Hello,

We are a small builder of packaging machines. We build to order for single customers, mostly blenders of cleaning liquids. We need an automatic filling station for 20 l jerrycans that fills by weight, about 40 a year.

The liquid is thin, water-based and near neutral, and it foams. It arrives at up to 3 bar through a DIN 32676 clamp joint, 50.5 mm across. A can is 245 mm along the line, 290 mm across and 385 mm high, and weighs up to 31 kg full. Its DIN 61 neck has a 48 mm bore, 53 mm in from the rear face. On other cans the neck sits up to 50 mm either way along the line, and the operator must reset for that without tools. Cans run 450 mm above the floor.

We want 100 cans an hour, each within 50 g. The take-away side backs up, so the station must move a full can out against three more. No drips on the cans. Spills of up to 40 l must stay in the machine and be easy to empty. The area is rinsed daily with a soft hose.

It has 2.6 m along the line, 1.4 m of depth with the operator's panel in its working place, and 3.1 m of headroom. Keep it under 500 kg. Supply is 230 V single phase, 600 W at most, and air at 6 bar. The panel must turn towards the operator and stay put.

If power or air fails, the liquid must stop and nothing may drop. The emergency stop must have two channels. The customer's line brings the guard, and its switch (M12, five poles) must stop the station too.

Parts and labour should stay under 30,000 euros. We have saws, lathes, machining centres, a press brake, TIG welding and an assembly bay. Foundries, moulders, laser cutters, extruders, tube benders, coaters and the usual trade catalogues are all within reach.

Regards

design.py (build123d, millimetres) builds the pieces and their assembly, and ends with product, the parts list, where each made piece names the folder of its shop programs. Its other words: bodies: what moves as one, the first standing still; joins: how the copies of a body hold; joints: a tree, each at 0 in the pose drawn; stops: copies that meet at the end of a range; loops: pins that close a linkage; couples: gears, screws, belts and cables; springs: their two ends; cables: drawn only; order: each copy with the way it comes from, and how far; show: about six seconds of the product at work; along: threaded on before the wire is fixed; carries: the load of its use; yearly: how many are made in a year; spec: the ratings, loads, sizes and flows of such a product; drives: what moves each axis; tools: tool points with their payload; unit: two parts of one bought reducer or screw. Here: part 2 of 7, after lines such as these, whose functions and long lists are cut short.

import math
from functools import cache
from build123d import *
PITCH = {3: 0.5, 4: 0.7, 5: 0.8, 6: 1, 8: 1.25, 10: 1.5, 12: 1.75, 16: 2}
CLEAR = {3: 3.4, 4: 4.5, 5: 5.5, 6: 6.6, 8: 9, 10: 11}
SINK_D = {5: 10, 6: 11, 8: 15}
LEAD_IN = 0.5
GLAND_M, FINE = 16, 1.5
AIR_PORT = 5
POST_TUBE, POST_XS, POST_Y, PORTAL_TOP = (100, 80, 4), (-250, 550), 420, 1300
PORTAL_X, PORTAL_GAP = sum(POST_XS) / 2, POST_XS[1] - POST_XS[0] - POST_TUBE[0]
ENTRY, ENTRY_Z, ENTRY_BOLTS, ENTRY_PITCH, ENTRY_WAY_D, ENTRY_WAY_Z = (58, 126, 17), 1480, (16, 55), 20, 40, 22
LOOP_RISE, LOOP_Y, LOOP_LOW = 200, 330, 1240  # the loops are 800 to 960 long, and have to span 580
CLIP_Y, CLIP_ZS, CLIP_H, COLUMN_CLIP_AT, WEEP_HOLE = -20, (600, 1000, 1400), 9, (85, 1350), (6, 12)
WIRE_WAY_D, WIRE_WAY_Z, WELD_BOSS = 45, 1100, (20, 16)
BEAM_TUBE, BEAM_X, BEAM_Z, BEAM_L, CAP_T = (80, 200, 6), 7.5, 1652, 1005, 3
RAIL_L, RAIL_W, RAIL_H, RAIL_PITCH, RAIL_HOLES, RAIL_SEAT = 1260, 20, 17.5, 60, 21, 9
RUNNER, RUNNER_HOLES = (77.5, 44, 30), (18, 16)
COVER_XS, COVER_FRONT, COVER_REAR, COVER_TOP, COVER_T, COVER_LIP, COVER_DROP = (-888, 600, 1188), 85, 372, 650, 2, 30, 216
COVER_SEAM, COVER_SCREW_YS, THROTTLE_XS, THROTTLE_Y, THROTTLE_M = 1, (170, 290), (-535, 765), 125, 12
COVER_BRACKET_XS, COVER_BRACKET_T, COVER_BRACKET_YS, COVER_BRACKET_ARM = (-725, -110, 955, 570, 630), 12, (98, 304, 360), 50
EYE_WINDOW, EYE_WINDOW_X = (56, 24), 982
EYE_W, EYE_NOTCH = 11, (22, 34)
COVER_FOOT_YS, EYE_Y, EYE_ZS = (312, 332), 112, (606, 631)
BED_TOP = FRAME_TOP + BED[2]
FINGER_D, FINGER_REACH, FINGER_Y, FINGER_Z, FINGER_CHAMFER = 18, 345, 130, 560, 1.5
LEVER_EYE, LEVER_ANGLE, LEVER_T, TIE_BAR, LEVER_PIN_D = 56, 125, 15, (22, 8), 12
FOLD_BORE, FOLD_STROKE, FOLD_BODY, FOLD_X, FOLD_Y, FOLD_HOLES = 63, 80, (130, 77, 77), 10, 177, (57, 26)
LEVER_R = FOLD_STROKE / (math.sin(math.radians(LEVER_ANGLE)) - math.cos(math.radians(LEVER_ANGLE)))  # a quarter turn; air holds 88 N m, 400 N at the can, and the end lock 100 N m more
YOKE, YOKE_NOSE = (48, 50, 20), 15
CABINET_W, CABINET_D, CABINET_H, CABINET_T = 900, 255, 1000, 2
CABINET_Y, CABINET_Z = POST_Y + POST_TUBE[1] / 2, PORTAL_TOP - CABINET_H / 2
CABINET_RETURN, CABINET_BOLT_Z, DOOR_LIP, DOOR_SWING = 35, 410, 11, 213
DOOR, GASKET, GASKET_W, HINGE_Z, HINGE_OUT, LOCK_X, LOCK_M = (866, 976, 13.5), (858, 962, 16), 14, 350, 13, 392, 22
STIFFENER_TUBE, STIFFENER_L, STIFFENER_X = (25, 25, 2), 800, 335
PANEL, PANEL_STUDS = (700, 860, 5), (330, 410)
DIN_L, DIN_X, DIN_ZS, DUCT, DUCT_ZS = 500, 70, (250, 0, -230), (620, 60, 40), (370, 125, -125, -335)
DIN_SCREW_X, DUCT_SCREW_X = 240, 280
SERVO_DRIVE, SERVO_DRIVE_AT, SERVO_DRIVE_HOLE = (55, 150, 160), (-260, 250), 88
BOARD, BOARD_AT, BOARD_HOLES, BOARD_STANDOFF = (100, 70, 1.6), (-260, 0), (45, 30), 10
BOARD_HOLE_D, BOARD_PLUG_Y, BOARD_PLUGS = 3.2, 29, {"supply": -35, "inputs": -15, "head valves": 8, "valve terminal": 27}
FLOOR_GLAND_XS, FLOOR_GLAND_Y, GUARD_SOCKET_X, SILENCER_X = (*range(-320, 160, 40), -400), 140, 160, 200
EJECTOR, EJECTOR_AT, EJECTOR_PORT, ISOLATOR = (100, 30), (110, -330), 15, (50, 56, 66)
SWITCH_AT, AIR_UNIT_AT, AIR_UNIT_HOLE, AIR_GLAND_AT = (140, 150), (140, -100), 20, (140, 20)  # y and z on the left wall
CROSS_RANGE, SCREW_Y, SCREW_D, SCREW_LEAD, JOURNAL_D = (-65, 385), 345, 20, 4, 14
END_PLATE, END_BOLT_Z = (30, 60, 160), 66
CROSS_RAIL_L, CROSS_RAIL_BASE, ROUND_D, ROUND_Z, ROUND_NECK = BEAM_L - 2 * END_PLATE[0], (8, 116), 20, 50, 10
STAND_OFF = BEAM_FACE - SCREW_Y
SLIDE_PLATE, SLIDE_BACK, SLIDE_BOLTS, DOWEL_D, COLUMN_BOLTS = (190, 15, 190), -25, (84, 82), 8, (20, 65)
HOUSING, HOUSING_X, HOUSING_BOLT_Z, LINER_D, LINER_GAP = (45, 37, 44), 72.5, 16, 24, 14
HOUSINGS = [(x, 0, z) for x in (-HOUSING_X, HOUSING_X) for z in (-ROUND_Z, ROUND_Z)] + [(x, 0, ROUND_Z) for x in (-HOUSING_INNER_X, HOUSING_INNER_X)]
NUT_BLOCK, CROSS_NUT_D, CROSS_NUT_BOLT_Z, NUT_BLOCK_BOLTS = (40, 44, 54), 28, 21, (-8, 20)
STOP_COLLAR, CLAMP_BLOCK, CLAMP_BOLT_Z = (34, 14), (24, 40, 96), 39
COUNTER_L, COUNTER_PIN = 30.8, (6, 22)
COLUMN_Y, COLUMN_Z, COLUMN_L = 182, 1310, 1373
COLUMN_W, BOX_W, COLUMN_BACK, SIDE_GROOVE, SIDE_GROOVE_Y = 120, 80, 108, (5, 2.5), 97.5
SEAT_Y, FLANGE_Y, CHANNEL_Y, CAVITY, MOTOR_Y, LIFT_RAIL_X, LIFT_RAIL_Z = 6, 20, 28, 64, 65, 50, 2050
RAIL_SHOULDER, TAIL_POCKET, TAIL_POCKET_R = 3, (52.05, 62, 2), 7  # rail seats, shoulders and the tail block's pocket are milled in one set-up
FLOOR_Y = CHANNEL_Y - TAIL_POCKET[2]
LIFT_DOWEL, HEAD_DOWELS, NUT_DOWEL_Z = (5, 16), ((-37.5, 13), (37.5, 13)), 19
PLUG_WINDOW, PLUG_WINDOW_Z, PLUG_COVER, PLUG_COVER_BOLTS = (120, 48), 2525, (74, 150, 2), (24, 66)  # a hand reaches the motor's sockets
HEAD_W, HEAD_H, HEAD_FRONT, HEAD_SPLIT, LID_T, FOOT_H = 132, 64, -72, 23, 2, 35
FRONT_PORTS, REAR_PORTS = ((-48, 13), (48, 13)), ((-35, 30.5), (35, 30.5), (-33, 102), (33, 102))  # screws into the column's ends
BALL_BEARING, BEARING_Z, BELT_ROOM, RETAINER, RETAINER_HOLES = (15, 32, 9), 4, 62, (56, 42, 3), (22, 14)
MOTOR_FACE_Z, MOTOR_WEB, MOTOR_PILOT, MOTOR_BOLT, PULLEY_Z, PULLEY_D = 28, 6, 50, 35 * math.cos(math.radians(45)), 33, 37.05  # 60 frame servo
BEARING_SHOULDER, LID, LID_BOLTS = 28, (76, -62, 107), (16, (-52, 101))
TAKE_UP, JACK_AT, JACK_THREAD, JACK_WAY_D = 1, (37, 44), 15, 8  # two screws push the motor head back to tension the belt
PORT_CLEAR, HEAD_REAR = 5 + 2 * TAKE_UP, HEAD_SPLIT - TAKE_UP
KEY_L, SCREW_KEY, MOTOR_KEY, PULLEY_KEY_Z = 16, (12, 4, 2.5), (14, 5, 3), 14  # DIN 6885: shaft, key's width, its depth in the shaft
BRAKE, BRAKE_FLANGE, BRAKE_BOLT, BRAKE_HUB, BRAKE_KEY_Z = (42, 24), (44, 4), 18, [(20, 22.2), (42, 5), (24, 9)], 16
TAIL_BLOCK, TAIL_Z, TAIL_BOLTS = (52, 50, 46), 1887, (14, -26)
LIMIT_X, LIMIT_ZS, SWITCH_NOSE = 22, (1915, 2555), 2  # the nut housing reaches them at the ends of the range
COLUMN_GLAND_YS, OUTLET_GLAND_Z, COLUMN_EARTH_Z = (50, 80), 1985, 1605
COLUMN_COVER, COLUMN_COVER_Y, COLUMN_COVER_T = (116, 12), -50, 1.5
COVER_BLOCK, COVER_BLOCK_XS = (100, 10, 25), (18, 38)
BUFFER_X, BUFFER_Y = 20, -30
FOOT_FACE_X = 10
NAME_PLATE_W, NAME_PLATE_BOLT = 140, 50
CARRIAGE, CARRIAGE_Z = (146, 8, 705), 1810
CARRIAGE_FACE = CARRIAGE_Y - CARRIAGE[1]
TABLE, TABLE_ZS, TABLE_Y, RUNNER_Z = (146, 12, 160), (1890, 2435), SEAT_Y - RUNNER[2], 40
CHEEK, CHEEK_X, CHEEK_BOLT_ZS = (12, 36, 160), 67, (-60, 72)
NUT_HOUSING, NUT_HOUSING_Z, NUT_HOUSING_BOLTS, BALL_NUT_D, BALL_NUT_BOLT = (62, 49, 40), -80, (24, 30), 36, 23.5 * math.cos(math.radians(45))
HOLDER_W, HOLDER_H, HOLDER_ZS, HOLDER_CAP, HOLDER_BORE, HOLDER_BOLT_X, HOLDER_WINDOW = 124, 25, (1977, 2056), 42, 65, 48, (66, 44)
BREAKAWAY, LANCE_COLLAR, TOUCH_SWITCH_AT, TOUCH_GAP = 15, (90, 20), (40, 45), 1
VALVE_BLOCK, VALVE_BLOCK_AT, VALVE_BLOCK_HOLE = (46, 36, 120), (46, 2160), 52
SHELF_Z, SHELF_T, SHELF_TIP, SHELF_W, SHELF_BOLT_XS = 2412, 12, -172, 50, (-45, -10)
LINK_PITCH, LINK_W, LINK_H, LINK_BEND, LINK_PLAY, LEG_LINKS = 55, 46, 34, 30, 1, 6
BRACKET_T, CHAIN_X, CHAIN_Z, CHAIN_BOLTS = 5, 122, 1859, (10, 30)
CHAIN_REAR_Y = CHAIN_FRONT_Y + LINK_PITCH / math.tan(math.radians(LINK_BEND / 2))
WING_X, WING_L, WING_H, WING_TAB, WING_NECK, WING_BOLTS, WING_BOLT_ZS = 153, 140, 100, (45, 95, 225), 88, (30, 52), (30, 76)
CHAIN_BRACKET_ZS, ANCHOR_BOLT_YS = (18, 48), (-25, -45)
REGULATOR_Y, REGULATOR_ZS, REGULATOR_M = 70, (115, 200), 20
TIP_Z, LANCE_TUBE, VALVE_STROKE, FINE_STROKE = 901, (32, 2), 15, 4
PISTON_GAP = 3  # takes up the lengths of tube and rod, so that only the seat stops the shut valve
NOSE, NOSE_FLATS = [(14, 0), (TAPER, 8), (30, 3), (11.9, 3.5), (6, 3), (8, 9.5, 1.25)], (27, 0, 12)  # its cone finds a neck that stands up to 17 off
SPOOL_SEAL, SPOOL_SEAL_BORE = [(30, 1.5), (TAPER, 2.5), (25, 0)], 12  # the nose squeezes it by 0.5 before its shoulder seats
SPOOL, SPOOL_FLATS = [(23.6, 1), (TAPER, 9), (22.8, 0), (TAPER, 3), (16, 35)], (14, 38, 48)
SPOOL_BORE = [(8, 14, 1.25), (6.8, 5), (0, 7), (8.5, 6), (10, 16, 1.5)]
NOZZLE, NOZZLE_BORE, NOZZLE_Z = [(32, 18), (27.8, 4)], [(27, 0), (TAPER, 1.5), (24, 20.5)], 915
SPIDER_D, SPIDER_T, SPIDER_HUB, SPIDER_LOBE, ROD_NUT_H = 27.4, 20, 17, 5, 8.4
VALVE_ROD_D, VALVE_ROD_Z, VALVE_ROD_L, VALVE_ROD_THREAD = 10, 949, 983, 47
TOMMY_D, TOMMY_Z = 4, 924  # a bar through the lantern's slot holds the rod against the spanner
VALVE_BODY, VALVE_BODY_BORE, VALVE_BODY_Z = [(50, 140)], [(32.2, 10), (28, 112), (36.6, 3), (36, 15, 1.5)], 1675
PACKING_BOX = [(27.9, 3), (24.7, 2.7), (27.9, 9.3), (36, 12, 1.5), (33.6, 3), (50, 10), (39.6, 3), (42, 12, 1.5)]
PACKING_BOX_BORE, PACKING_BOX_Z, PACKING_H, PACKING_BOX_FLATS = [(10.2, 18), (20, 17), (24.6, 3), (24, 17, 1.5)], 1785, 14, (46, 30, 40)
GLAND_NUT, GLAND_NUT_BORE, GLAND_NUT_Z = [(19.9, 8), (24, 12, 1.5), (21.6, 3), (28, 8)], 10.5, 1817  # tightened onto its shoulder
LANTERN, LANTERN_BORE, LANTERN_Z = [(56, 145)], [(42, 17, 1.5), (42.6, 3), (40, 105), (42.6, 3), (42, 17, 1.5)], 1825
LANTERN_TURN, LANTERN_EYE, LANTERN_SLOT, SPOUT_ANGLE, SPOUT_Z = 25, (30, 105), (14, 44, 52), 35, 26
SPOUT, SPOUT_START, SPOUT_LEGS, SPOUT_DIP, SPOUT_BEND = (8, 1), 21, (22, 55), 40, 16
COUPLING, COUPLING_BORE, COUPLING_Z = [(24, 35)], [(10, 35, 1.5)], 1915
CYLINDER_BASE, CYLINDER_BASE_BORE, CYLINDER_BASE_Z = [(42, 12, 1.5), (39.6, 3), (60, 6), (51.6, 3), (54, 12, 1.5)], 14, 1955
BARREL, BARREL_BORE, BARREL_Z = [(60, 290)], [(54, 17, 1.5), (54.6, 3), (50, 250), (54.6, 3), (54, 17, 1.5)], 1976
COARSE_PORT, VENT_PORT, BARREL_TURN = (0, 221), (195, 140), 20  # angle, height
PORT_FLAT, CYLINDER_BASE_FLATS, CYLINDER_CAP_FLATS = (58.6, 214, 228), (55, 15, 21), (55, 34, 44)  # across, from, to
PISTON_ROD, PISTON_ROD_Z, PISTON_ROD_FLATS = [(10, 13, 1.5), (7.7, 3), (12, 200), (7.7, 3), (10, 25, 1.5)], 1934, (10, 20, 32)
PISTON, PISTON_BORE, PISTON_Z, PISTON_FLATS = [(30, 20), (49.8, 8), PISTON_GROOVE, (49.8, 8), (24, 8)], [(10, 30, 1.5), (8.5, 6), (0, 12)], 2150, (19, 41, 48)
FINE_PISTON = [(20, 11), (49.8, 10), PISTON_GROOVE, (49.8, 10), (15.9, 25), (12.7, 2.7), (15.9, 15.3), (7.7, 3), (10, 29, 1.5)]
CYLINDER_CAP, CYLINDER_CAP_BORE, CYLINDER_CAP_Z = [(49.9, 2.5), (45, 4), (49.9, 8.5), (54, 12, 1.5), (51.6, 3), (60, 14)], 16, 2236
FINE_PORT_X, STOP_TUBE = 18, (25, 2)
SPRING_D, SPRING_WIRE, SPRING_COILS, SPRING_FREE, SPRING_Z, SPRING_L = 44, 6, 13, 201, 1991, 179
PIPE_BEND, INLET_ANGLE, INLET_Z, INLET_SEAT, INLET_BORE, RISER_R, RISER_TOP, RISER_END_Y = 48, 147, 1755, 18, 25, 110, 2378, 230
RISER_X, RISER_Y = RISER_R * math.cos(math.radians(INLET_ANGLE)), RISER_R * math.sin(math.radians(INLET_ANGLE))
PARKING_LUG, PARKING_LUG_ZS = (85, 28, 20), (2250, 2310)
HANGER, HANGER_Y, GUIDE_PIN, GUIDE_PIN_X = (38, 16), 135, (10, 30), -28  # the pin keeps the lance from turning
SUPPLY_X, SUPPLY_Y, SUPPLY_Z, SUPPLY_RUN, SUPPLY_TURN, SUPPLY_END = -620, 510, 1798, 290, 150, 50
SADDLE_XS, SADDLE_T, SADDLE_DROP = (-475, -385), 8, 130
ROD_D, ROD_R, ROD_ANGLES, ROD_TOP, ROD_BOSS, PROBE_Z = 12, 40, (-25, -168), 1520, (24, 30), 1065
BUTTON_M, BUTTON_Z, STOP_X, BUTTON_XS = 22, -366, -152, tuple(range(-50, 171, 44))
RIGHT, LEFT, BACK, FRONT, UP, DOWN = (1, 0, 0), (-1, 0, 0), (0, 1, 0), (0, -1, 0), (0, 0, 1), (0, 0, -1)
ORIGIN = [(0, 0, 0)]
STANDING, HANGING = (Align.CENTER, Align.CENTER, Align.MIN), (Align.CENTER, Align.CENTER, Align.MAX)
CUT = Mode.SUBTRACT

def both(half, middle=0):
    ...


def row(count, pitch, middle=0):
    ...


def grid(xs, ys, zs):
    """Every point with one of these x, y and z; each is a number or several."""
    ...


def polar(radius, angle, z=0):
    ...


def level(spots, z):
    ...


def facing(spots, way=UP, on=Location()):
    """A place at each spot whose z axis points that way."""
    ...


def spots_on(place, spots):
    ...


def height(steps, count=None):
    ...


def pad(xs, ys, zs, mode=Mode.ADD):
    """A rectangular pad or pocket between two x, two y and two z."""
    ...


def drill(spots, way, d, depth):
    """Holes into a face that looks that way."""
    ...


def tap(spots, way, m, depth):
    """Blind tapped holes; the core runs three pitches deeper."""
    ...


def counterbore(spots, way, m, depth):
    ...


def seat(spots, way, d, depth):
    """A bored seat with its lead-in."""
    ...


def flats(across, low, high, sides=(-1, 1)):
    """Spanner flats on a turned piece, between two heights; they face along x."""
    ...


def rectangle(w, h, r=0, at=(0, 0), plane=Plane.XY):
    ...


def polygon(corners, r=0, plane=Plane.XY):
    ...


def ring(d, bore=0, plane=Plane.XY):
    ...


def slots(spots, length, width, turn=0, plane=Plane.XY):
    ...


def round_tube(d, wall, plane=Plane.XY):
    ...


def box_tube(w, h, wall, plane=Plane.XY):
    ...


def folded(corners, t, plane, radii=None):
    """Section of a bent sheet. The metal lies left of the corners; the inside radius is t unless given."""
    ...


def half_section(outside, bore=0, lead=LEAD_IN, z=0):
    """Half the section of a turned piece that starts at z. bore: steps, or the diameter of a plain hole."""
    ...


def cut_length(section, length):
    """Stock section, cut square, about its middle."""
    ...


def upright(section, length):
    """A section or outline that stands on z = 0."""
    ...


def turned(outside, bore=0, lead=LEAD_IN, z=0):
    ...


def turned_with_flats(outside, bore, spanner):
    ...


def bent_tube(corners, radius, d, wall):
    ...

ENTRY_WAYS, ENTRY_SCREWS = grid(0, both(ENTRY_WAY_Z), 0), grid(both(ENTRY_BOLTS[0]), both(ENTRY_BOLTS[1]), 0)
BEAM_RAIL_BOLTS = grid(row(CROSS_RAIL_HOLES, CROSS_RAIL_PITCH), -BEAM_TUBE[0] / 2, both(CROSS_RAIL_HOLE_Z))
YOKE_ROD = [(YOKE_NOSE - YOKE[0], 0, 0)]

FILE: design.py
def make_yoke():
    length, w, t = YOKE
    near = FINGER_Y + polar(LEVER_R, LEVER_ANGLE - 90)[1] - FOLD_Y
    far = FINGER_Y + LEVER_R - FOLD_Y
    with BuildPart() as yoke:
        extrude(rectangle(length, w, 5, (YOKE_NOSE - length / 2, 0)), amount=t / 2, both=True)
        extrude(slots([(0, (near + far) / 2)], far - near + LEVER_PIN_D + 2, LEVER_PIN_D + 0.2, 90), amount=t / 2, both=True, mode=CUT)
        tap(YOKE_ROD, LEFT, 10, 17)
    return yoke.part


EYE_XS = [x + COVER_BRACKET_T / 2 for x in COVER_BRACKET_XS[:3]]


def rear_cover(start, end, lip):
    """Top at z = 0, about the middle of its length."""
    middle = (start + end) / 2
    within = lambda xs: [x - middle for x in xs if start < x < end]
    with BuildPart() as cover:
        corners = [(COVER_REAR, -COVER_DROP), (COVER_REAR, 0), (COVER_FRONT, 0), (COVER_FRONT, -lip)]
        extrude(folded(corners, COVER_T, Plane.YZ), amount=(end - start) / 2, both=True)
        drill(grid(within(COVER_BRACKET_XS), COVER_SCREW_YS, 0), UP, CLEAR[6], COVER_T)
        drill(grid(within(THROTTLE_XS), THROTTLE_Y, 0), UP, THROTTLE_M + 0.5, COVER_T)
        for size, xs in ((EYE_WINDOW, [EYE_WINDOW_X]), (EYE_NOTCH, [x + EYE_W / 2 for x in EYE_XS[:2]])):
            for x in within(xs):
                extrude(rectangle(*size, 3, (x, sum(EYE_ZS) / 2 - COVER_TOP), Plane.XZ), amount=-EYE_Y, mode=CUT)
    return cover.part


def make_rake_cover():
    return rear_cover(COVER_XS[0], COVER_XS[1] - COVER_SEAM, COVER_LIP)


def make_outfeed_cover():
    return rear_cover(COVER_XS[1], COVER_XS[2], COVER_DROP)


def make_cover_end():
    with BuildPart() as end:
        extrude(rectangle(COVER_REAR - COVER_FRONT, COVER_DROP, 2 * COVER_T, ((COVER_FRONT + COVER_REAR) / 2, -COVER_DROP / 2), Plane.YZ), amount=COVER_T / 2, both=True)
        # the folded finger passes through this notch
        extrude(slots([(COVER_FRONT, FINGER_Z - COVER_TOP)], 2 * (FINGER_Y + FINGER_D - COVER_FRONT), 2 * FINGER_D, plane=Plane.YZ), amount=COVER_T, both=True, mode=CUT)
    return end.part


COVER_BRACKET_H = COVER_TOP - COVER_T - BED_TOP
COVER_BRACKET_TOPS, COVER_BRACKET_FEET = grid(0, COVER_SCREW_YS, COVER_BRACKET_H), grid(0, COVER_FOOT_YS, 0)
EYE_BOLTS = grid(COVER_BRACKET_T / 2, EYE_Y, [z - BED_TOP for z in EYE_ZS])


def make_cover_bracket():
    (nose, throat, heel), top = COVER_BRACKET_YS, COVER_BRACKET_H
    under = top - COVER_BRACKET_ARM
    with BuildPart() as bracket:
        extrude(polygon([(throat, 0), (heel, 0), (heel, top), (nose, top), (nose, under), (throat, under)], 3, Plane.YZ), amount=COVER_BRACKET_T / 2, both=True)
        tap(COVER_BRACKET_TOPS, UP, 6, 14)
        tap(COVER_BRACKET_FEET, DOWN, 6, 14)
        drill(EYE_BOLTS, RIGHT, 3, COVER_BRACKET_T)
    return bracket.part


# ---------------------------------------------------------------- cabinet; y = 0 is its face toward the portal

def make_cabinet_shell():
    x, d, t = CABINET_W / 2, CABINET_D, CABINET_T
    with BuildPart() as shell:
        extrude(folded([(CABINET_RETURN - x, d), (-x, d), (-x, 0), (x, 0), (x, d), (x - CABINET_RETURN, d)], t, Plane.XY), amount=CABINET_H / 2 - t, both=True)
        drill(grid([post - PORTAL_X for post in POST_XS], 0, both(CABINET_BOLT_Z)), FRONT, CLEAR[8], t)
        drill(grid(POST_XS[0] - PORTAL_X, 0, WIRE_WAY_Z - CABINET_Z), FRONT, WIRE_WAY_D, t)
        drill(grid(-x, *SWITCH_AT), LEFT, BUTTON_M + 0.5, t)
        drill(grid(-x, *AIR_GLAND_AT), LEFT, GLAND_M + 0.5, t)
        for y, z in (AIR_UNIT_AT, EJECTOR_AT):
            drill(grid(-x, both(AIR_UNIT_HOLE, y), z), LEFT, CLEAR[5], t)
    return shell.part


def make_cabinet_roof():
    return upright(rectangle(CABINET_W, CABINET_D, 2 * CABINET_T, (0, CABINET_D / 2)), CABINET_T)


def make_cabinet_floor():
    with BuildPart() as floor:
        extrude(rectangle(CABINET_W, CABINET_D, 2 * CABINET_T, (0, CABINET_D / 2)), amount=CABINET_T)
        drill(grid((*FLOOR_GLAND_XS, GUARD_SOCKET_X, SILENCER_X), FLOOR_GLAND_Y, 0), DOWN, GLAND_M + 0.5, CABINET_T)
    return floor.part


def make_lintel():
    return upright(rectangle(CABINET_W - 2 * CABINET_RETURN, CABINET_RETURN, plane=Plane.XZ), CABINET_T)


def make_door():
    w, h, depth = DOOR
    with BuildPart() as door:
        extrude(folded([(w / 2, -DOOR_LIP), (w / 2, 0), (-w / 2, 0), (-w / 2, -DOOR_LIP)], CABINET_T, Plane.XY), amount=h / 2, both=True)
        drill(grid(LOCK_X, 0, both(HINGE_Z)), BACK, LOCK_M + 0.5, CABINET_T)
    return door.part


def make_door_stiffener():
    return cut_length(box_tube(*STIFFENER_TUBE), STIFFENER_L)


def make_door_gasket():
    w, h, t = GASKET
    with BuildPart() as gasket:
        extrude(rectangle(w, h, GASKET_W, plane=Plane.XZ), amount=-t)
        extrude(rectangle(w - 2 * GASKET_W, h - 2 * GASKET_W, 3, plane=Plane.XZ), amount=-t, mode=CUT)
    return gasket.part


def make_weld_boss():
    """Stands under the mounting plate, or is let flush into a tube's wall."""
    return upright(ring(WELD_BOSS[0], 8), WELD_BOSS[1])


PANEL_BOLTS = grid(both(PANEL_STUDS[0]), 0, both(PANEL_STUDS[1]))
DIN_BOLTS, DUCT_BOLTS = grid(both(DIN_SCREW_X, DIN_X), 0, DIN_ZS), grid(both(DUCT_SCREW_X), 0, DUCT_ZS)
SERVO_DRIVE_BOLTS = grid(SERVO_DRIVE_AT[0], 0, both(SERVO_DRIVE_HOLE, SERVO_DRIVE_AT[1]))
BOARD_BOLTS = grid(both(BOARD_HOLES[0], BOARD_AT[0]), 0, both(BOARD_HOLES[1], BOARD_AT[1]))


def make_mounting_plate():
    w, h, t = PANEL
    with BuildPart() as plate:
        extrude(rectangle(w, h, 5, plane=Plane.XZ), amount=t)
        drill(PANEL_BOLTS, BACK, CLEAR[8], t)
        drill(DIN_BOLTS + DUCT_BOLTS + SERVO_DRIVE_BOLTS, BACK, 5, t)
        drill(BOARD_BOLTS, BACK, 3, t)
    return plate.part


def make_output_board():
    with BuildPart() as board:
        Box(*BOARD, align=STANDING)
        drill(grid(both(BOARD_HOLES[0]), both(BOARD_HOLES[1]), 0), DOWN, BOARD_HOLE_D, BOARD[2])
    return board.part


# ---------------------------------------------------------------- cross slide; the origin lies on the lead screw

def make_double_rail():
    t, w = CROSS_RAIL_BASE
    with BuildPart() as rail:
        with BuildSketch(Plane.YZ) as section:
            with Locations((STAND_OFF - t / 2, 0)):
                Rectangle(t, w)
            with Locations(*grid(0, both(ROUND_Z), 0)):
                Circle(ROUND_D / 2)
                Rectangle(STAND_OFF - t, ROUND_NECK, align=(Align.MIN, Align.CENTER))
            fillet(section.vertices().filter_by_position(Axis.X, 0, STAND_OFF + 1), 1)
        extrude(amount=CROSS_RAIL_L / 2, both=True)
        drill([(x, STAND_OFF, z) for x, y, z in BEAM_RAIL_BOLTS], BACK, CLEAR[6], t)
    return rail.part


END_CLAMP_BOLTS = grid(END_PLATE[0] / 2, 0, both(CLAMP_BOLT_Z))


def make_end_plate():
    t, d, h = END_PLATE
    with BuildPart() as plate:
        extrude(rectangle(d, h, 2, (STAND_OFF - d / 2, 0), Plane.YZ), amount=t / 2, both=True)
        seat(grid(-t / 2, 0, 0), LEFT, JOURNAL_D + 2, t)
        counterbore(grid(0, STAND_OFF - d, both(END_BOLT_Z)), FRONT, 8, d)
        tap(END_CLAMP_BOLTS, RIGHT, 5, 12)
    return plate.part


HOUSING_BOLTS = grid(0, SLIDE_BACK, both(HOUSING_BOLT_Z))


def make_bearing_housing():
    length, d, h = HOUSING
    with BuildPart() as housing:
        extrude(rectangle(d, h, 2, (SLIDE_BACK + d / 2, 0), Plane.YZ), amount=length / 2, both=True)
        seat(grid(length / 2, 0, 0), RIGHT, LINER_D, length)
        pad(both(length / 2), (0, d), both(LINER_GAP / 2), CUT)
        tap(HOUSING_BOLTS, FRONT, 6, 13)
    return housing.part


CROSS_NUT_BOLTS = grid(NUT_BLOCK[0] / 2, 0, both(CROSS_NUT_BOLT_Z))
NUT_BLOCK_FEET = grid(NUT_BLOCK_BOLTS[0], SLIDE_BACK, both(NUT_BLOCK_BOLTS[1]))


def make_nut_block():
    length, d, h = NUT_BLOCK
    with BuildPart() as block:
        extrude(rectangle(d, h, 2, (SLIDE_BACK + d / 2, 0), Plane.YZ), amount=length / 2, both=True)
        seat(grid(length / 2, 0, 0), RIGHT, CROSS_NUT_D, length)
        tap(CROSS_NUT_BOLTS, RIGHT, 5, 12)
        tap(NUT_BLOCK_FEET, FRONT, 6, 13)
    return block.part


SLIDE_FACE = SLIDE_BACK - SLIDE_PLATE[1]
SLIDE_SCREWS = [(x, SLIDE_FACE, bolt) for x, y, z in HOUSINGS for bolt in both(HOUSING_BOLT_Z, z)] + [(x, SLIDE_FACE, z) for x, y, z in NUT_BLOCK_FEET]
SLIDE_CORNERS, SLIDE_DOWELS = grid(both(SLIDE_BOLTS[0]), SLIDE_FACE, both(SLIDE_BOLTS[1])), grid(both(SLIDE_BOLTS[0]), SLIDE_FACE, 0)
ADAPTER_BOLTS = grid(both(COLUMN_BOLTS[0]), SLIDE_FACE, both(COLUMN_BOLTS[1]))


def make_slide_plate():
    w, t, h = SLIDE_PLATE
    with BuildPart() as plate:
        extrude(rectangle(w, h, 4, plane=Plane.XZ.offset(-SLIDE_BACK)), amount=t)
        counterbore(SLIDE_SCREWS, FRONT, 6, t)
        drill(SLIDE_CORNERS, FRONT, 8, t)
        seat(SLIDE_DOWELS, FRONT, DOWEL_D, t)
    return plate.part


def make_adapter_plate():
    w, t, h = SLIDE_PLATE
    with BuildPart() as plate:
        extrude(rectangle(w, h, 4, plane=Plane.XZ.offset(-SLIDE_FACE)), amount=t)
        counterbore(ADAPTER_BOLTS, BACK, 8, t)
        drill(SLIDE_CORNERS, BACK, CLEAR[8], t)
        seat(SLIDE_DOWELS, BACK, DOWEL_D + 0.1, t)
    return plate.part


def make_clamp_block():
    t, d, h = CLAMP_BLOCK
    with BuildPart() as block:
        extrude(rectangle(d, h, 6, plane=Plane.YZ), amount=t / 2, both=True)
        seat(grid(t / 2, 0, 0), RIGHT, JOURNAL_D + 0.5, t)
        drill(grid(t / 2, 0, both(CLAMP_BOLT_Z)), RIGHT, CLEAR[5], t)
        drill(grid(t / 2, 0, COUNTER_PIN[1]), RIGHT, COUNTER_PIN[0], t)
        drill(grid(0, d / 2, 0), BACK, 6, d / 2)
    return block.part


# ---------------------------------------------------------------- lift column; x = y = 0 on the ball screw

LIFT_RAIL_BOLTS = grid(both(LIFT_RAIL_X), SEAT_Y, row(RAIL_HOLES, RAIL_PITCH, LIFT_RAIL_Z - COLUMN_Z))
COLUMN_BACK_BOLTS = grid(both(COLUMN_BOLTS[0]), COLUMN_BACK, both(COLUMN_BOLTS[1], BEAM_Z - COLUMN_Z))
COLUMN_TAIL_BOLTS = grid(both(TAIL_BOLTS[0]), CHANNEL_Y, TAIL_Z + TAIL_BOLTS[1] - COLUMN_Z)
COLUMN_LIMITS = grid(LIMIT_X, FLOOR_Y, [z - COLUMN_Z for z in LIMIT_ZS])
COLUMN_ENTRY = facing(grid(-BOX_W / 2, MOTOR_Y, ENTRY_Z + LOOP_RISE - COLUMN_Z), LEFT)[0]
COLUMN_CLIP = grid(-BOX_W / 2, COLUMN_CLIP_AT[0], COLUMN_CLIP_AT[1] - COLUMN_Z)
PLUG_COVER_SCREWS = grid(both(PLUG_COVER_BOLTS[0]), COLUMN_BACK, both(PLUG_COVER_BOLTS[1], PLUG_WINDOW_Z - COLUMN_Z))
TAIL_POCKET_Z = TAIL_Z - TAIL_BLOCK[2] / 2 - COLUMN_Z
BRAKE_LEAD_Z = TAIL_Z - TAIL_BLOCK[2] - BRAKE_KEY_Z
COLUMN_OUTLETS = grid(BOX_W / 2, COLUMN_GLAND_YS, OUTLET_GLAND_Z - COLUMN_Z)
COLUMN_ANCHOR_BOLTS = grid(BOX_W / 2, [CHAIN_REAR_Y - LINK_H / 2 + y - COLUMN_Y for y in ANCHOR_BOLT_YS], CHAIN_Z + CHAIN_BOLTS[1] - COLUMN_Z)
COLUMN_EARTH = grid(-BOX_W / 2, MOTOR_Y, COLUMN_EARTH_Z - COLUMN_Z)
BOX_WALL, FLOOR_WALL, BACK_WALL = (BOX_W - CAVITY) / 2, MOTOR_Y - CAVITY / 2 - FLOOR_Y, COLUMN_BACK - MOTOR_Y - CAVITY / 2


def column_section():
    """As extruded."""
    front = SEAT_Y - RAIL_SHOULDER
    x, bottom, (near, far) = BOX_W / 2, BOX_W / 2 - SIDE_GROOVE[1], both(SIDE_GROOVE[0] / 2, SIDE_GROOVE_Y)
    side = [(CAVITY / 2, FLOOR_Y), (CAVITY / 2, front), (COLUMN_W / 2, front), (COLUMN_W / 2, FLANGE_Y), (x, FLANGE_Y),
            (x, near), (bottom, near), (bottom, far), (x, far), (x, COLUMN_BACK)]
    with BuildSketch() as section:
        add(polygon(side + [(-x, y) for x, y in side[::-1]], 1))
        add(rectangle(CAVITY, CAVITY, 3, (0, MOTOR_Y)), mode=CUT)
    return section.sketch


def make_column_body():
    with BuildPart() as body:
        extrude(column_section(), amount=COLUMN_L)
        for side in (-1, 1):
            pad((side * (LIFT_RAIL_X - RAIL_W / 2), side * COLUMN_W), (0, SEAT_Y), (0, COLUMN_L), CUT)
        extrude(rectangle(*TAIL_POCKET[:2], TAIL_POCKET_R, (0, TAIL_POCKET_Z), Plane.XZ), amount=-CHANNEL_Y, mode=CUT)
        extrude(slots([(0, PLUG_WINDOW_Z - COLUMN_Z)], *PLUG_WINDOW, 90, Plane.XZ.offset(-COLUMN_BACK)), amount=BACK_WALL, mode=CUT)
        drill(PLUG_COVER_SCREWS, BACK, 4, BACK_WALL)
        seat(level(HEAD_DOWELS, COLUMN_L), UP, LIFT_DOWEL[0], LIFT_DOWEL[1] / 2 + 2)
        drill(LIFT_RAIL_BOLTS, FRONT, 5, FLANGE_Y - SEAT_Y)
        drill(COLUMN_BACK_BOLTS, BACK, 8, BACK_WALL)
        drill(COLUMN_TAIL_BOLTS, FRONT, 5, FLOOR_WALL - TAIL_POCKET[2])
        drill(COLUMN_LIMITS, FRONT, 8, FLOOR_WALL)
        drill(grid(0, FLOOR_Y, BRAKE_LEAD_Z - COLUMN_Z), FRONT, 10, FLOOR_WALL)
        drill(spots_on(COLUMN_ENTRY, ENTRY_WAYS), LEFT, ENTRY_WAY_D, BOX_WALL)
        drill(spots_on(COLUMN_ENTRY, ENTRY_SCREWS) + COLUMN_CLIP, LEFT, 5, BOX_WALL)
        drill(COLUMN_OUTLETS, RIGHT, GLAND_M, BOX_WALL)
        drill(COLUMN_ANCHOR_BOLTS, RIGHT, 5, BOX_WALL)
        drill(COLUMN_EARTH, LEFT, 6, BOX_WALL)
        tap(level(FRONT_PORTS + REAR_PORTS, 0), DOWN, 5, 18)
        tap(level(FRONT_PORTS + REAR_PORTS, COLUMN_L), UP, 5, 18)
    return body.part


def make_plug_cover():
    w, h, t = PLUG_COVER
    with BuildPart() as cover:
        extrude(rectangle(w, h, 5, plane=Plane.XZ), amount=-t)
        drill(grid(both(PLUG_COVER_BOLTS[0]), 0, both(PLUG_COVER_BOLTS[1])), FRONT, CLEAR[4], t)
    return cover.part


COVER_BLOCK_Y = COLUMN_COVER_Y + COLUMN_COVER_T + COVER_BLOCK[1] / 2
COVER_BLOCK_BOLTS, BUFFER_BOLTS = grid(both(COVER_BLOCK_XS[1]), COVER_BLOCK_Y, 0), grid(both(BUFFER_X), BUFFER_Y, 0)
HEAD_FLOOR = BEARING_Z + 2 * BALL_BEARING[2]
RETAINER_BOLTS = grid(both(RETAINER_HOLES[0]), both(RETAINER_HOLES[1]), HEAD_FLOOR)
NAME_PLATE_BOLTS = grid(both(NAME_PLATE_BOLT), HEAD_FRONT, HEAD_H / 2)
JACK_SCREWS = grid(both(JACK_AT[0]), HEAD_REAR, JACK_AT[1])
LID_FRONT_BOLTS, LID_REAR_BOLTS = (grid(both(LID_BOLTS[0]), y, HEAD_H) for y in LID_BOLTS[1])


def make_bearing_head():
    with BuildPart() as head:
        extrude(rectangle(HEAD_W, HEAD_REAR - HEAD_FRONT, 2, (0, (HEAD_REAR + HEAD_FRONT) / 2)), amount=HEAD_H)
        extrude(rectangle(BELT_ROOM, BELT_ROOM + 20, 12, plane=Plane.XY.offset(HEAD_FLOOR)), amount=HEAD_H, mode=CUT)
        seat(grid(0, 0, HEAD_FLOOR), UP, BALL_BEARING[1], 2 * BALL_BEARING[2])
        drill(ORIGIN, DOWN, BEARING_SHOULDER, BEARING_Z)
        drill(level(FRONT_PORTS, 0), DOWN, CLEAR[6], HEAD_H)
        seat(level(HEAD_DOWELS, 0), DOWN, LIFT_DOWEL[0] + 0.02, LIFT_DOWEL[1] / 2 + 2)
        drill(JACK_SCREWS, BACK, 5, JACK_THREAD)
        drill(grid(both(JACK_AT[0]), HEAD_FRONT, JACK_AT[1]), FRONT, JACK_WAY_D, HEAD_REAR - HEAD_FRONT - JACK_THREAD)
        tap(LID_FRONT_BOLTS, UP, 4, 10)
        tap(RETAINER_BOLTS, UP, 5, 11)
        tap(COVER_BLOCK_BOLTS, DOWN, 5, 12)
        tap(BUFFER_BOLTS, DOWN, 4, 10)
        tap(NAME_PLATE_BOLTS, FRONT, 5, 12)
    return head.part


MOTOR_FLOOR = MOTOR_FACE_Z + MOTOR_WEB
MOTOR_BOLTS = grid(both(MOTOR_BOLT), both(MOTOR_BOLT, MOTOR_Y), MOTOR_FLOOR)


def make_motor_head():
    with BuildPart() as head:
        extrude(rectangle(BOX_W, COLUMN_BACK - HEAD_SPLIT, 1, (0, (COLUMN_BACK + HEAD_SPLIT) / 2)), amount=HEAD_H)
        extrude(rectangle(BELT_ROOM, BELT_ROOM, 6, (0, MOTOR_Y)), amount=MOTOR_FACE_Z, mode=CUT)
        extrude(rectangle(BELT_ROOM, BELT_ROOM, 6, (0, MOTOR_Y), Plane.XY.offset(MOTOR_FLOOR)), amount=HEAD_H, mode=CUT)
        pad(both(MOTOR_PILOT / 2 - 1), (HEAD_SPLIT, MOTOR_Y), (MOTOR_FLOOR, HEAD_H), CUT)
        seat(grid(0, MOTOR_Y, MOTOR_FACE_Z), DOWN, MOTOR_PILOT, MOTOR_WEB)
        drill(MOTOR_BOLTS, UP, CLEAR[5], MOTOR_WEB)
        drill(level(REAR_PORTS, 0), DOWN, PORT_CLEAR, HEAD_H)
        tap(LID_REAR_BOLTS, UP, 4, 10)
    return head.part


def make_head_lid():
    """It comes off alone: the heads stay tight while the belt is checked."""
    w, front, rear = LID
    with BuildPart() as lid:
        extrude(rectangle(w, rear - front, 3, (0, (front + rear) / 2)), amount=LID_T)
        drill(level(REAR_PORTS, 0), DOWN, SINK_D[5] + 3 * TAKE_UP, LID_T)
        drill(grid(both(LID_BOLTS[0]), LID_BOLTS[1], 0), DOWN, CLEAR[4] + TAKE_UP, LID_T)
    return lid.part


def make_head_plate():
    with BuildPart() as plate:
        extrude(rectangle(NAME_PLATE_W, HEAD_H, 2, plane=Plane.XZ), amount=CARRIAGE[1])
        counterbore(grid(both(NAME_PLATE_BOLT), -CARRIAGE[1], 0), FRONT, 5, CARRIAGE[1])
    return plate.part


def make_bearing_retainer():
    with BuildPart() as plate:
        extrude(rectangle(*RETAINER[:2], 4), amount=RETAINER[2])
        drill(ORIGIN, DOWN, BEARING_SHOULDER, RETAINER[2])
        drill([(x, y, 0) for x, y, z in RETAINER_BOLTS], DOWN, CLEAR[5], RETAINER[2])
    return plate.part


BRAKE_BOLTS = grid(both(BRAKE_BOLT), both(BRAKE_BOLT), 0)
TAIL_BRAKE_BOLTS = [(x, y, -TAIL_BLOCK[2]) for x, y, z in BRAKE_BOLTS]


def make_tail_block():
    w, d, h = TAIL_BLOCK
    with BuildPart() as block:
        extrude(rectangle(w, d, LEAD_IN, (0, CHANNEL_Y - d / 2)), amount=-h)
        seat(ORIGIN, UP, BALL_BEARING[1], BALL_BEARING[2] + 0.5)
        drill(ORIGIN, UP, BEARING_SHOULDER, 16)
        drill(ORIGIN, UP, SCREW_KEY[0] + 2, h)
        tap(TAIL_BRAKE_BOLTS, DOWN, 3, 8)
        counterbore(grid(both(TAIL_BOLTS[0]), CHANNEL_Y - d, TAIL_BOLTS[1]), FRONT, 5, d)
    return block.part


def make_column_foot():
    with BuildPart() as foot:
        extrude(rectangle(COLUMN_COVER[0], HEAD_SPLIT - COLUMN_COVER_Y, 3, (0, (HEAD_SPLIT + COLUMN_COVER_Y) / 2)), amount=-FOOT_H)
        drill(level(FRONT_PORTS, 0), UP, CLEAR[5], FOOT_H)
        tap(COVER_BLOCK_BOLTS, UP, 5, 12)
        tap(BUFFER_BOLTS, UP, 6, 12)
        tap(FOOT_BOLTS, DOWN, 6, 12)
        tap(FOOT_FACE_SCREWS, FRONT, 6, 10)
    return foot.part


FOOT_BOLTS = grid(both(FRONT_PORTS[1][0]), COVER_BLOCK_Y + 8, -FOOT_H)
FOOT_FACE_SCREWS = grid(both(FOOT_FACE_X), COLUMN_COVER_Y, -FOOT_H / 2)


def make_box_plug():
    with BuildPart() as plug:
        extrude(rectangle(BOX_W, COLUMN_BACK - HEAD_SPLIT, 1, (0, (COLUMN_BACK + HEAD_SPLIT) / 2)), amount=-FOOT_H)
        drill(level(REAR_PORTS, 0), UP, CLEAR[5], FOOT_H)
        seat(grid(0, MOTOR_Y, 0), UP, 32, FOOT_H)
    return plug.part


COVER_BLOCK_FACE = grid(both(COVER_BLOCK_XS[0]), -COVER_BLOCK[1] / 2, 0)


def make_cover_block():
    with BuildPart() as block:
        Box(*COVER_BLOCK)
        drill(grid(both(COVER_BLOCK_XS[1]), 0, COVER_BLOCK[2] / 2), UP, CLEAR[5], COVER_BLOCK[2])
        drill(COVER_BLOCK_FACE, FRONT, 4, COVER_BLOCK[1])
    return block.part


def make_column_cover():
    x, lip = COLUMN_COVER[0] / 2, COLUMN_COVER[1]
    with BuildPart() as cover:
        extrude(folded([(-x, lip), (-x, 0), (x, 0), (x, lip)], COLUMN_COVER_T, Plane.XY), amount=COLUMN_L / 2 - 1, both=True)
        drill(grid(both(COVER_BLOCK_XS[0]), 0, both((COLUMN_L - COVER_BLOCK[2]) / 2)), FRONT, CLEAR[4], COLUMN_COVER_T)
    return cover.part


# ---------------------------------------------------------------- carriage

TABLE_FACE = TABLE_Y - TABLE[1]
TABLE_RUNNER_BOLTS = grid([x + dx for x in both(LIFT_RAIL_X) for dx in both(RUNNER_HOLES[1])], TABLE_FACE, both(RUNNER_HOLES[0], RUNNER_Z))
TABLE_CHEEK_BOLTS = grid(both(CHEEK_X), TABLE_FACE, CHEEK_BOLT_ZS)
TABLE_NUT_BOLTS = grid(both(NUT_HOUSING_BOLTS[0]), TABLE_FACE, NUT_HOUSING_Z + NUT_HOUSING_BOLTS[1])
NUT_DOWELS = grid(both(NUT_HOUSING_BOLTS[0]), TABLE_Y, NUT_DOWEL_Z)


def make_lift_table():
    w, t, h = TABLE
    with BuildPart() as table:
        extrude(rectangle(w, h, 2, plane=Plane.XZ.offset(-TABLE_Y)), amount=t)
        counterbore(TABLE_RUNNER_BOLTS, FRONT, 5, t)
        counterbore(TABLE_NUT_BOLTS, FRONT, 6, t)
        drill(TABLE_CHEEK_BOLTS, FRONT, 6, t)
        seat([(x, y, NUT_HOUSING_Z + z) for x, y, z in NUT_DOWELS], BACK, LIFT_DOWEL[0] + 0.02, t)
    return table.part


def make_cheek():
    with BuildPart() as cheek:
        Box(*CHEEK)
        drill(grid(0, -CHEEK[1] / 2, CHEEK_BOLT_ZS), FRONT, CLEAR[6], CHEEK[1])
    return cheek.part


BALL_NUT_BOLTS = grid(both(BALL_NUT_BOLT), both(BALL_NUT_BOLT), 0)
NUT_HOUSING_FEET = grid(both(NUT_HOUSING_BOLTS[0]), TABLE_Y, NUT_HOUSING_BOLTS[1])


def make_nut_housing():
    w, d, h = NUT_HOUSING
    with BuildPart() as housing:
        extrude(rectangle(w, d, 2, (0, TABLE_Y + d / 2)), amount=h)
        seat(ORIGIN, DOWN, BALL_NUT_D, h)
        tap(BALL_NUT_BOLTS, DOWN, 6, 13)
        tap(NUT_HOUSING_FEET, FRONT, 6, 13)
        seat(NUT_DOWELS, FRONT, LIFT_DOWEL[0], LIFT_DOWEL[1] / 2 + 2)
    return housing.part


CARRIAGE_CHEEK_BOLTS = grid(both(CHEEK_X), 0, [z + dz - CARRIAGE_Z for z in TABLE_ZS for dz in CHEEK_BOLT_ZS])
CARRIAGE_HOLDER_BOLTS = grid(both(HOLDER_BOLT_X), 0, [z + HOLDER_H / 2 - CARRIAGE_Z for z in HOLDER_ZS])
CARRIAGE_SHELF_BOLTS = grid(SHELF_BOLT_XS, 0, SHELF_Z + SHELF_T / 2 - CARRIAGE_Z)
CARRIAGE_VALVE_BOLTS = grid(VALVE_BLOCK_AT[0], 0, both(VALVE_BLOCK_HOLE, VALVE_BLOCK_AT[1] - CARRIAGE_Z))
CARRIAGE_WING_BOLTS = grid(WING_BOLTS, 0, [CHAIN_Z + z - CARRIAGE_Z for z in WING_BOLT_ZS])


def make_carriage_plate():
    w, t, h = CARRIAGE
    with BuildPart() as plate:
        extrude(rectangle(w, h, 3, (0, h / 2), Plane.XZ), amount=t)
        drill(CARRIAGE_CHEEK_BOLTS + CARRIAGE_SHELF_BOLTS, BACK, CLEAR[6], t)
        drill(CARRIAGE_HOLDER_BOLTS, BACK, CLEAR[8], t)
        drill(CARRIAGE_VALVE_BOLTS + CARRIAGE_WING_BOLTS, BACK, 5, t)
    return plate.part


HOLDER_FRONT_BOLTS, HOLDER_BACK_BOLTS = (grid(both(HOLDER_BOLT_X), y, HOLDER_H / 2) for y in (0, CARRIAGE_FACE))
TOUCH_SWITCH = [polar(*TOUCH_SWITCH_AT, HOLDER_H)]


def make_lance_holder():
    with BuildPart() as holder:
        extrude(rectangle(HOLDER_W, CARRIAGE_FACE, 2, (0, CARRIAGE_FACE / 2)), amount=HOLDER_H)
        extrude(ring(HOLDER_BORE), amount=HOLDER_H, mode=CUT)
        extrude(rectangle(*HOLDER_WINDOW, 12, (0, (BARREL[0][0] / 2 + CARRIAGE_FACE) / 2)), amount=HOLDER_H, mode=CUT)
        tap(HOLDER_FRONT_BOLTS, FRONT, 8, 16)
        tap(HOLDER_BACK_BOLTS, BACK, 8, 16)
        drill(TOUCH_SWITCH, UP, 8, HOLDER_H)
    return holder.part


def make_holder_cap():
    with BuildPart() as cap:
        extrude(rectangle(HOLDER_W, HOLDER_CAP, 4, (0, -HOLDER_CAP / 2)), amount=HOLDER_H)
        extrude(ring(HOLDER_BORE), amount=HOLDER_H, mode=CUT)
        counterbore(grid(both(HOLDER_BOLT_X), -HOLDER_CAP, HOLDER_H / 2), FRONT, 8, HOLDER_CAP)
    return cap.part


SHELF_BOLTS, SHELF_HANGER = grid(SHELF_BOLT_XS, CARRIAGE_FACE, SHELF_T / 2), grid(RISER_X + GUIDE_PIN_X, HANGER_Y, SHELF_T)


def make_pipe_shelf():
    left, right = RISER_X + GUIDE_PIN_X - 16, RISER_X + 16
    front, back = both(SHELF_W / 2, RISER_Y)
    corners = [(left, front), (5, front), (5, CARRIAGE_FACE), (right, CARRIAGE_FACE), (right, HANGER_Y + 15), (left, HANGER_Y + 15)]
    with BuildPart() as shelf:
        extrude(polygon(corners, 2), amount=SHELF_T)
        extrude(slots([(SHELF_TIP / 2, RISER_Y)], -SHELF_TIP, SHELF_W), amount=SHELF_T)
        drill(SHELF_HANGER, UP, GUIDE_PIN[0] + 1.5, SHELF_T)
        tap(SHELF_BOLTS, BACK, 6, 12)
    return shelf.part

def make_valve_wing():
    """Carries the chain's moving end and the regulators; y = 0 on the carriage plate, z = 0 at the chain's last pin."""
    tab0, tab1, top = WING_TAB
    low, high, front = CHAIN_BRACKET_ZS[0], WING_NECK, -2 * BRACKET_T
    outline = [(front, low), (12, low), (12, -12), (WING_L + 25, -12), (WING_L, WING_H), (tab1, WING_H), (tab1, top), (tab0, top), (tab0, WING_H), (12, WING_H), (12, high), (front, high)]
    with BuildPart() as wing:
        extrude(folded([(WING_BOLTS[0] - 12, -BRACKET_T), (WING_X, -BRACKET_T), (WING_X, 2 * WING_L)], BRACKET_T, Plane.XY, [BRACKET_T + 1]), amount=top + 1, both=True)
        extrude(polygon(outline, 1.5, Plane.YZ), amount=WING_X + 1, mode=Mode.INTERSECT)
        drill(grid(WING_BOLTS, 0, WING_BOLT_ZS), BACK, CLEAR[5], BRACKET_T)
        drill(CHAIN_END_BOLTS, BACK, 5, BRACKET_T)
        drill(grid(WING_X, REGULATOR_Y, REGULATOR_ZS), RIGHT, REGULATOR_M + 0.5, BRACKET_T)
    return wing.part


CHAIN_END_BOLTS = grid(both(CHAIN_BOLTS[0], CHAIN_X), 0, CHAIN_BOLTS[1])


def make_chain_anchor():
    low, high = CHAIN_BRACKET_ZS
    with BuildPart() as anchor:
        corners = [(CHAIN_X + LINK_W / 2, 0), (BOX_W / 2, 0), (BOX_W / 2, ANCHOR_BOLT_YS[1] - 10)]
        extrude(folded(corners, BRACKET_T, Plane.XY.offset(low), [BRACKET_T + 1]), amount=high - low)
        drill(CHAIN_END_BOLTS, BACK, 5, BRACKET_T)
        drill(grid(BOX_W / 2, ANCHOR_BOLT_YS, CHAIN_BOLTS[1]), LEFT, CLEAR[5], BRACKET_T)
    return anchor.part


# ---------------------------------------------------------------- lance, valve and pipes

LANCE_TUBE_Z = NOZZLE_Z + NOZZLE[0][1]
FINE_PISTON_Z = PISTON_Z + height(PISTON) + PISTON_GAP


def make_lance_tube():
    return upright(round_tube(*LANCE_TUBE), VALVE_BODY_Z + VALVE_BODY_BORE[0][1] - LANCE_TUBE_Z)


def make_nozzle():
    return turned(NOZZLE, NOZZLE_BORE)


def make_spool():
    return turned_with_flats(SPOOL, SPOOL_BORE, SPOOL_FLATS)


def make_spool_nose():
    return turned_with_flats(NOSE, 0, NOSE_FLATS)


def make_spool_seal():
    return turned(SPOOL_SEAL, SPOOL_SEAL_BORE)


def make_rod_guide():
    with BuildPart() as spider:
        with BuildSketch() as outline:
            with PolarLocations(SPIDER_D / 4, 3):
                Rectangle(SPIDER_D / 2 + 2, SPIDER_LOBE)
            Circle(SPIDER_D / 2, mode=Mode.INTERSECT)
            Circle(SPIDER_HUB / 2)
            fillet(outline.vertices().sort_by_distance((0, 0, 0))[:6], 3.5)
        extrude(amount=SPIDER_T)
        drill(ORIGIN, DOWN, VALVE_ROD_D, SPIDER_T)
    return spider.part


def make_valve_rod():
    with BuildPart() as rod:
        revolve(half_section([(VALVE_ROD_D, VALVE_ROD_L)]), Axis.Z)
        drill(grid(0, -VALVE_ROD_D / 2, TOMMY_Z), FRONT, TOMMY_D, VALVE_ROD_D)
    return rod.part


def make_valve_body():
    r = VALVE_BODY[0][0] / 2
    with BuildPart() as body:
        revolve(half_section(VALVE_BODY, VALVE_BODY_BORE), Axis.Z)
        drill(grid(0, r, INLET_Z - VALVE_BODY_Z), BACK, INLET_BORE, r)
        drill(grid(0, r, INLET_Z - VALVE_BODY_Z), BACK, LANCE_TUBE[0] + 0.2, r - INLET_SEAT)
    return body.part


def make_packing_box():
    return turned_with_flats(PACKING_BOX, PACKING_BOX_BORE, PACKING_BOX_FLATS)


def make_gland_nut():
    d, h = GLAND_NUT[-1]
    with BuildPart() as nut:
        revolve(half_section(GLAND_NUT, GLAND_NUT_BORE), Axis.Z)
        for angle in (45, 135, 225, 315):  # for a tommy bar
            drill([polar(d / 2, angle, height(GLAND_NUT) - h / 2)], polar(1, angle), 4, d / 2)
    return nut.part


def make_lantern():
    r = LANTERN[0][0] / 2
    with BuildPart() as lantern:
        revolve(half_section(LANTERN, LANTERN_BORE), Axis.Z)
        drill(grid(0, -r, LANTERN_EYE[1]), FRONT, LANTERN_EYE[0], r)
        extrude(slots([(0, LANTERN_SLOT[2])], LANTERN_SLOT[1], LANTERN_SLOT[0], 90, Plane.XZ), amount=r, mode=CUT)
        drill([polar(r, SPOUT_ANGLE - LANTERN_TURN, SPOUT_Z)], polar(1, SPOUT_ANGLE - LANTERN_TURN), SPOUT[0] + 0.2, r / 2)
    return lantern.part


SPOUT_PATH = [(0, 0, 0), (SPOUT_LEGS[0], 0, 0), (SPOUT_LEGS[0] + polar(SPOUT_LEGS[1], SPOUT_DIP)[0], 0, -polar(SPOUT_LEGS[1], SPOUT_DIP)[1])]


def make_leak_spout():
    return bent_tube(SPOUT_PATH, SPOUT_BEND, *SPOUT)


def make_rod_coupling():
    d, h = COUPLING[0]
    with BuildPart() as coupling:
        revolve(half_section(COUPLING, COUPLING_BORE), Axis.Z)
        drill(grid(0, d / 2, h / 2), BACK, 4, d / 2)  # for a hook spanner
    return coupling.part


def make_cylinder_base():
    return turned_with_flats(CYLINDER_BASE, CYLINDER_BASE_BORE, CYLINDER_BASE_FLATS)


def make_cylinder_barrel():
    r = BARREL[0][0] / 2
    with BuildPart() as barrel:
        revolve(half_section(BARREL, BARREL_BORE), Axis.Z)
        flats(*PORT_FLAT, sides=[1])  # the fitting's washer seals on it
        for angle, z in (COARSE_PORT, VENT_PORT):
            drill([polar(r, angle, z)], polar(1, angle), AIR_PORT, r / 2)
    return barrel.part


def make_piston_rod():
    return turned_with_flats(PISTON_ROD, 0, PISTON_ROD_FLATS)


def make_piston():
    return turned_with_flats(PISTON, PISTON_BORE, PISTON_FLATS)


def make_fine_piston():
    return turned(FINE_PISTON)


def make_cylinder_cap():
    h = height(CYLINDER_CAP)
    with BuildPart() as cap:
        revolve(half_section(CYLINDER_CAP, CYLINDER_CAP_BORE), Axis.Z)
        flats(*CYLINDER_CAP_FLATS)
        drill(grid(FINE_PORT_X, 0, h), UP, AIR_PORT, 8)
        drill(grid(FINE_PORT_X, 0, h), UP, AIR_PORT - PITCH[AIR_PORT], h)
    return cap.part


def make_closing_spring():
    return upright(round_tube(SPRING_D, SPRING_WIRE), SPRING_L)


def make_stop_tube():
    """Welded on the cylinder base, inside the spring; it ends the valve's stroke."""
    return upright(round_tube(*STOP_TUBE), PISTON_Z - VALVE_STROKE - SPRING_Z)


RISER_H = RISER_TOP - INLET_Z
RISER_PATH = [polar(INLET_SEAT, INLET_ANGLE), (RISER_X, RISER_Y, 0), (RISER_X, RISER_Y, RISER_H), (RISER_X, RISER_END_Y, RISER_H)]
SUPPLY_CORNER = PIPE_BEND * math.tan(math.radians(SUPPLY_TURN / 2))
SUPPLY_WAY = (polar(1, SUPPLY_TURN)[0], 0, polar(1, SUPPLY_TURN)[1])
SUPPLY_PATH = [(0, 0, 0), (SUPPLY_RUN + SUPPLY_CORNER, 0, 0), tuple(Vector(SUPPLY_RUN + SUPPLY_CORNER, 0, 0) + Vector(SUPPLY_WAY) * (SUPPLY_CORNER + SUPPLY_END))]


def make_riser_pipe():
    return bent_tube(RISER_PATH, PIPE_BEND, *LANCE_TUBE)


def make_supply_pipe():
    return bent_tube(SUPPLY_PATH, PIPE_BEND, *LANCE_TUBE)


def make_parking_lug():
    """Two of these on the riser pipe serve to hang the lance up when it is changed."""
    length, w, t = PARKING_LUG
    with BuildPart() as lug:
        extrude(slots([(w / 4 - length / 2, 0)], length + w / 2, w), amount=t)
        extrude(ring(LANCE_TUBE[0] + 0.2), amount=t, mode=CUT)
    return lug.part


HANGER_H = SHELF_Z - RISER_TOP - BREAKAWAY
HANGER_PIN = grid(GUIDE_PIN_X, 0, HANGER_H)


def make_pipe_hanger():
    w, t = HANGER
    with BuildPart() as hanger:
        pad((-w, 0), both(t / 2), (0, HANGER_H))
        extrude(ring(LANCE_TUBE[0] + 0.2, plane=Plane.XZ), amount=t, both=True, mode=CUT)
        drill(HANGER_PIN, UP, 8, HANGER_H)
    return hanger.part


def make_pipe_saddle():
    beam, top = CABINET_Y - SUPPLY_Y, -LANCE_TUBE[0] / 4
    with BuildPart() as saddle:
        extrude(polygon([(beam, -SADDLE_DROP), (beam + 20, -SADDLE_DROP), (25, 4 * top), (25, top), (beam, top)], 2, Plane.YZ), amount=SADDLE_T / 2, both=True)
        extrude(ring(LANCE_TUBE[0] + 0.2, plane=Plane.YZ), amount=SADDLE_T, both=True, mode=CUT)
    return saddle.part


# ---------------------------------------------------------------- splash hood and drip cup

ROD_SPOTS = [polar(ROD_R, angle) for angle in ROD_ANGLES]
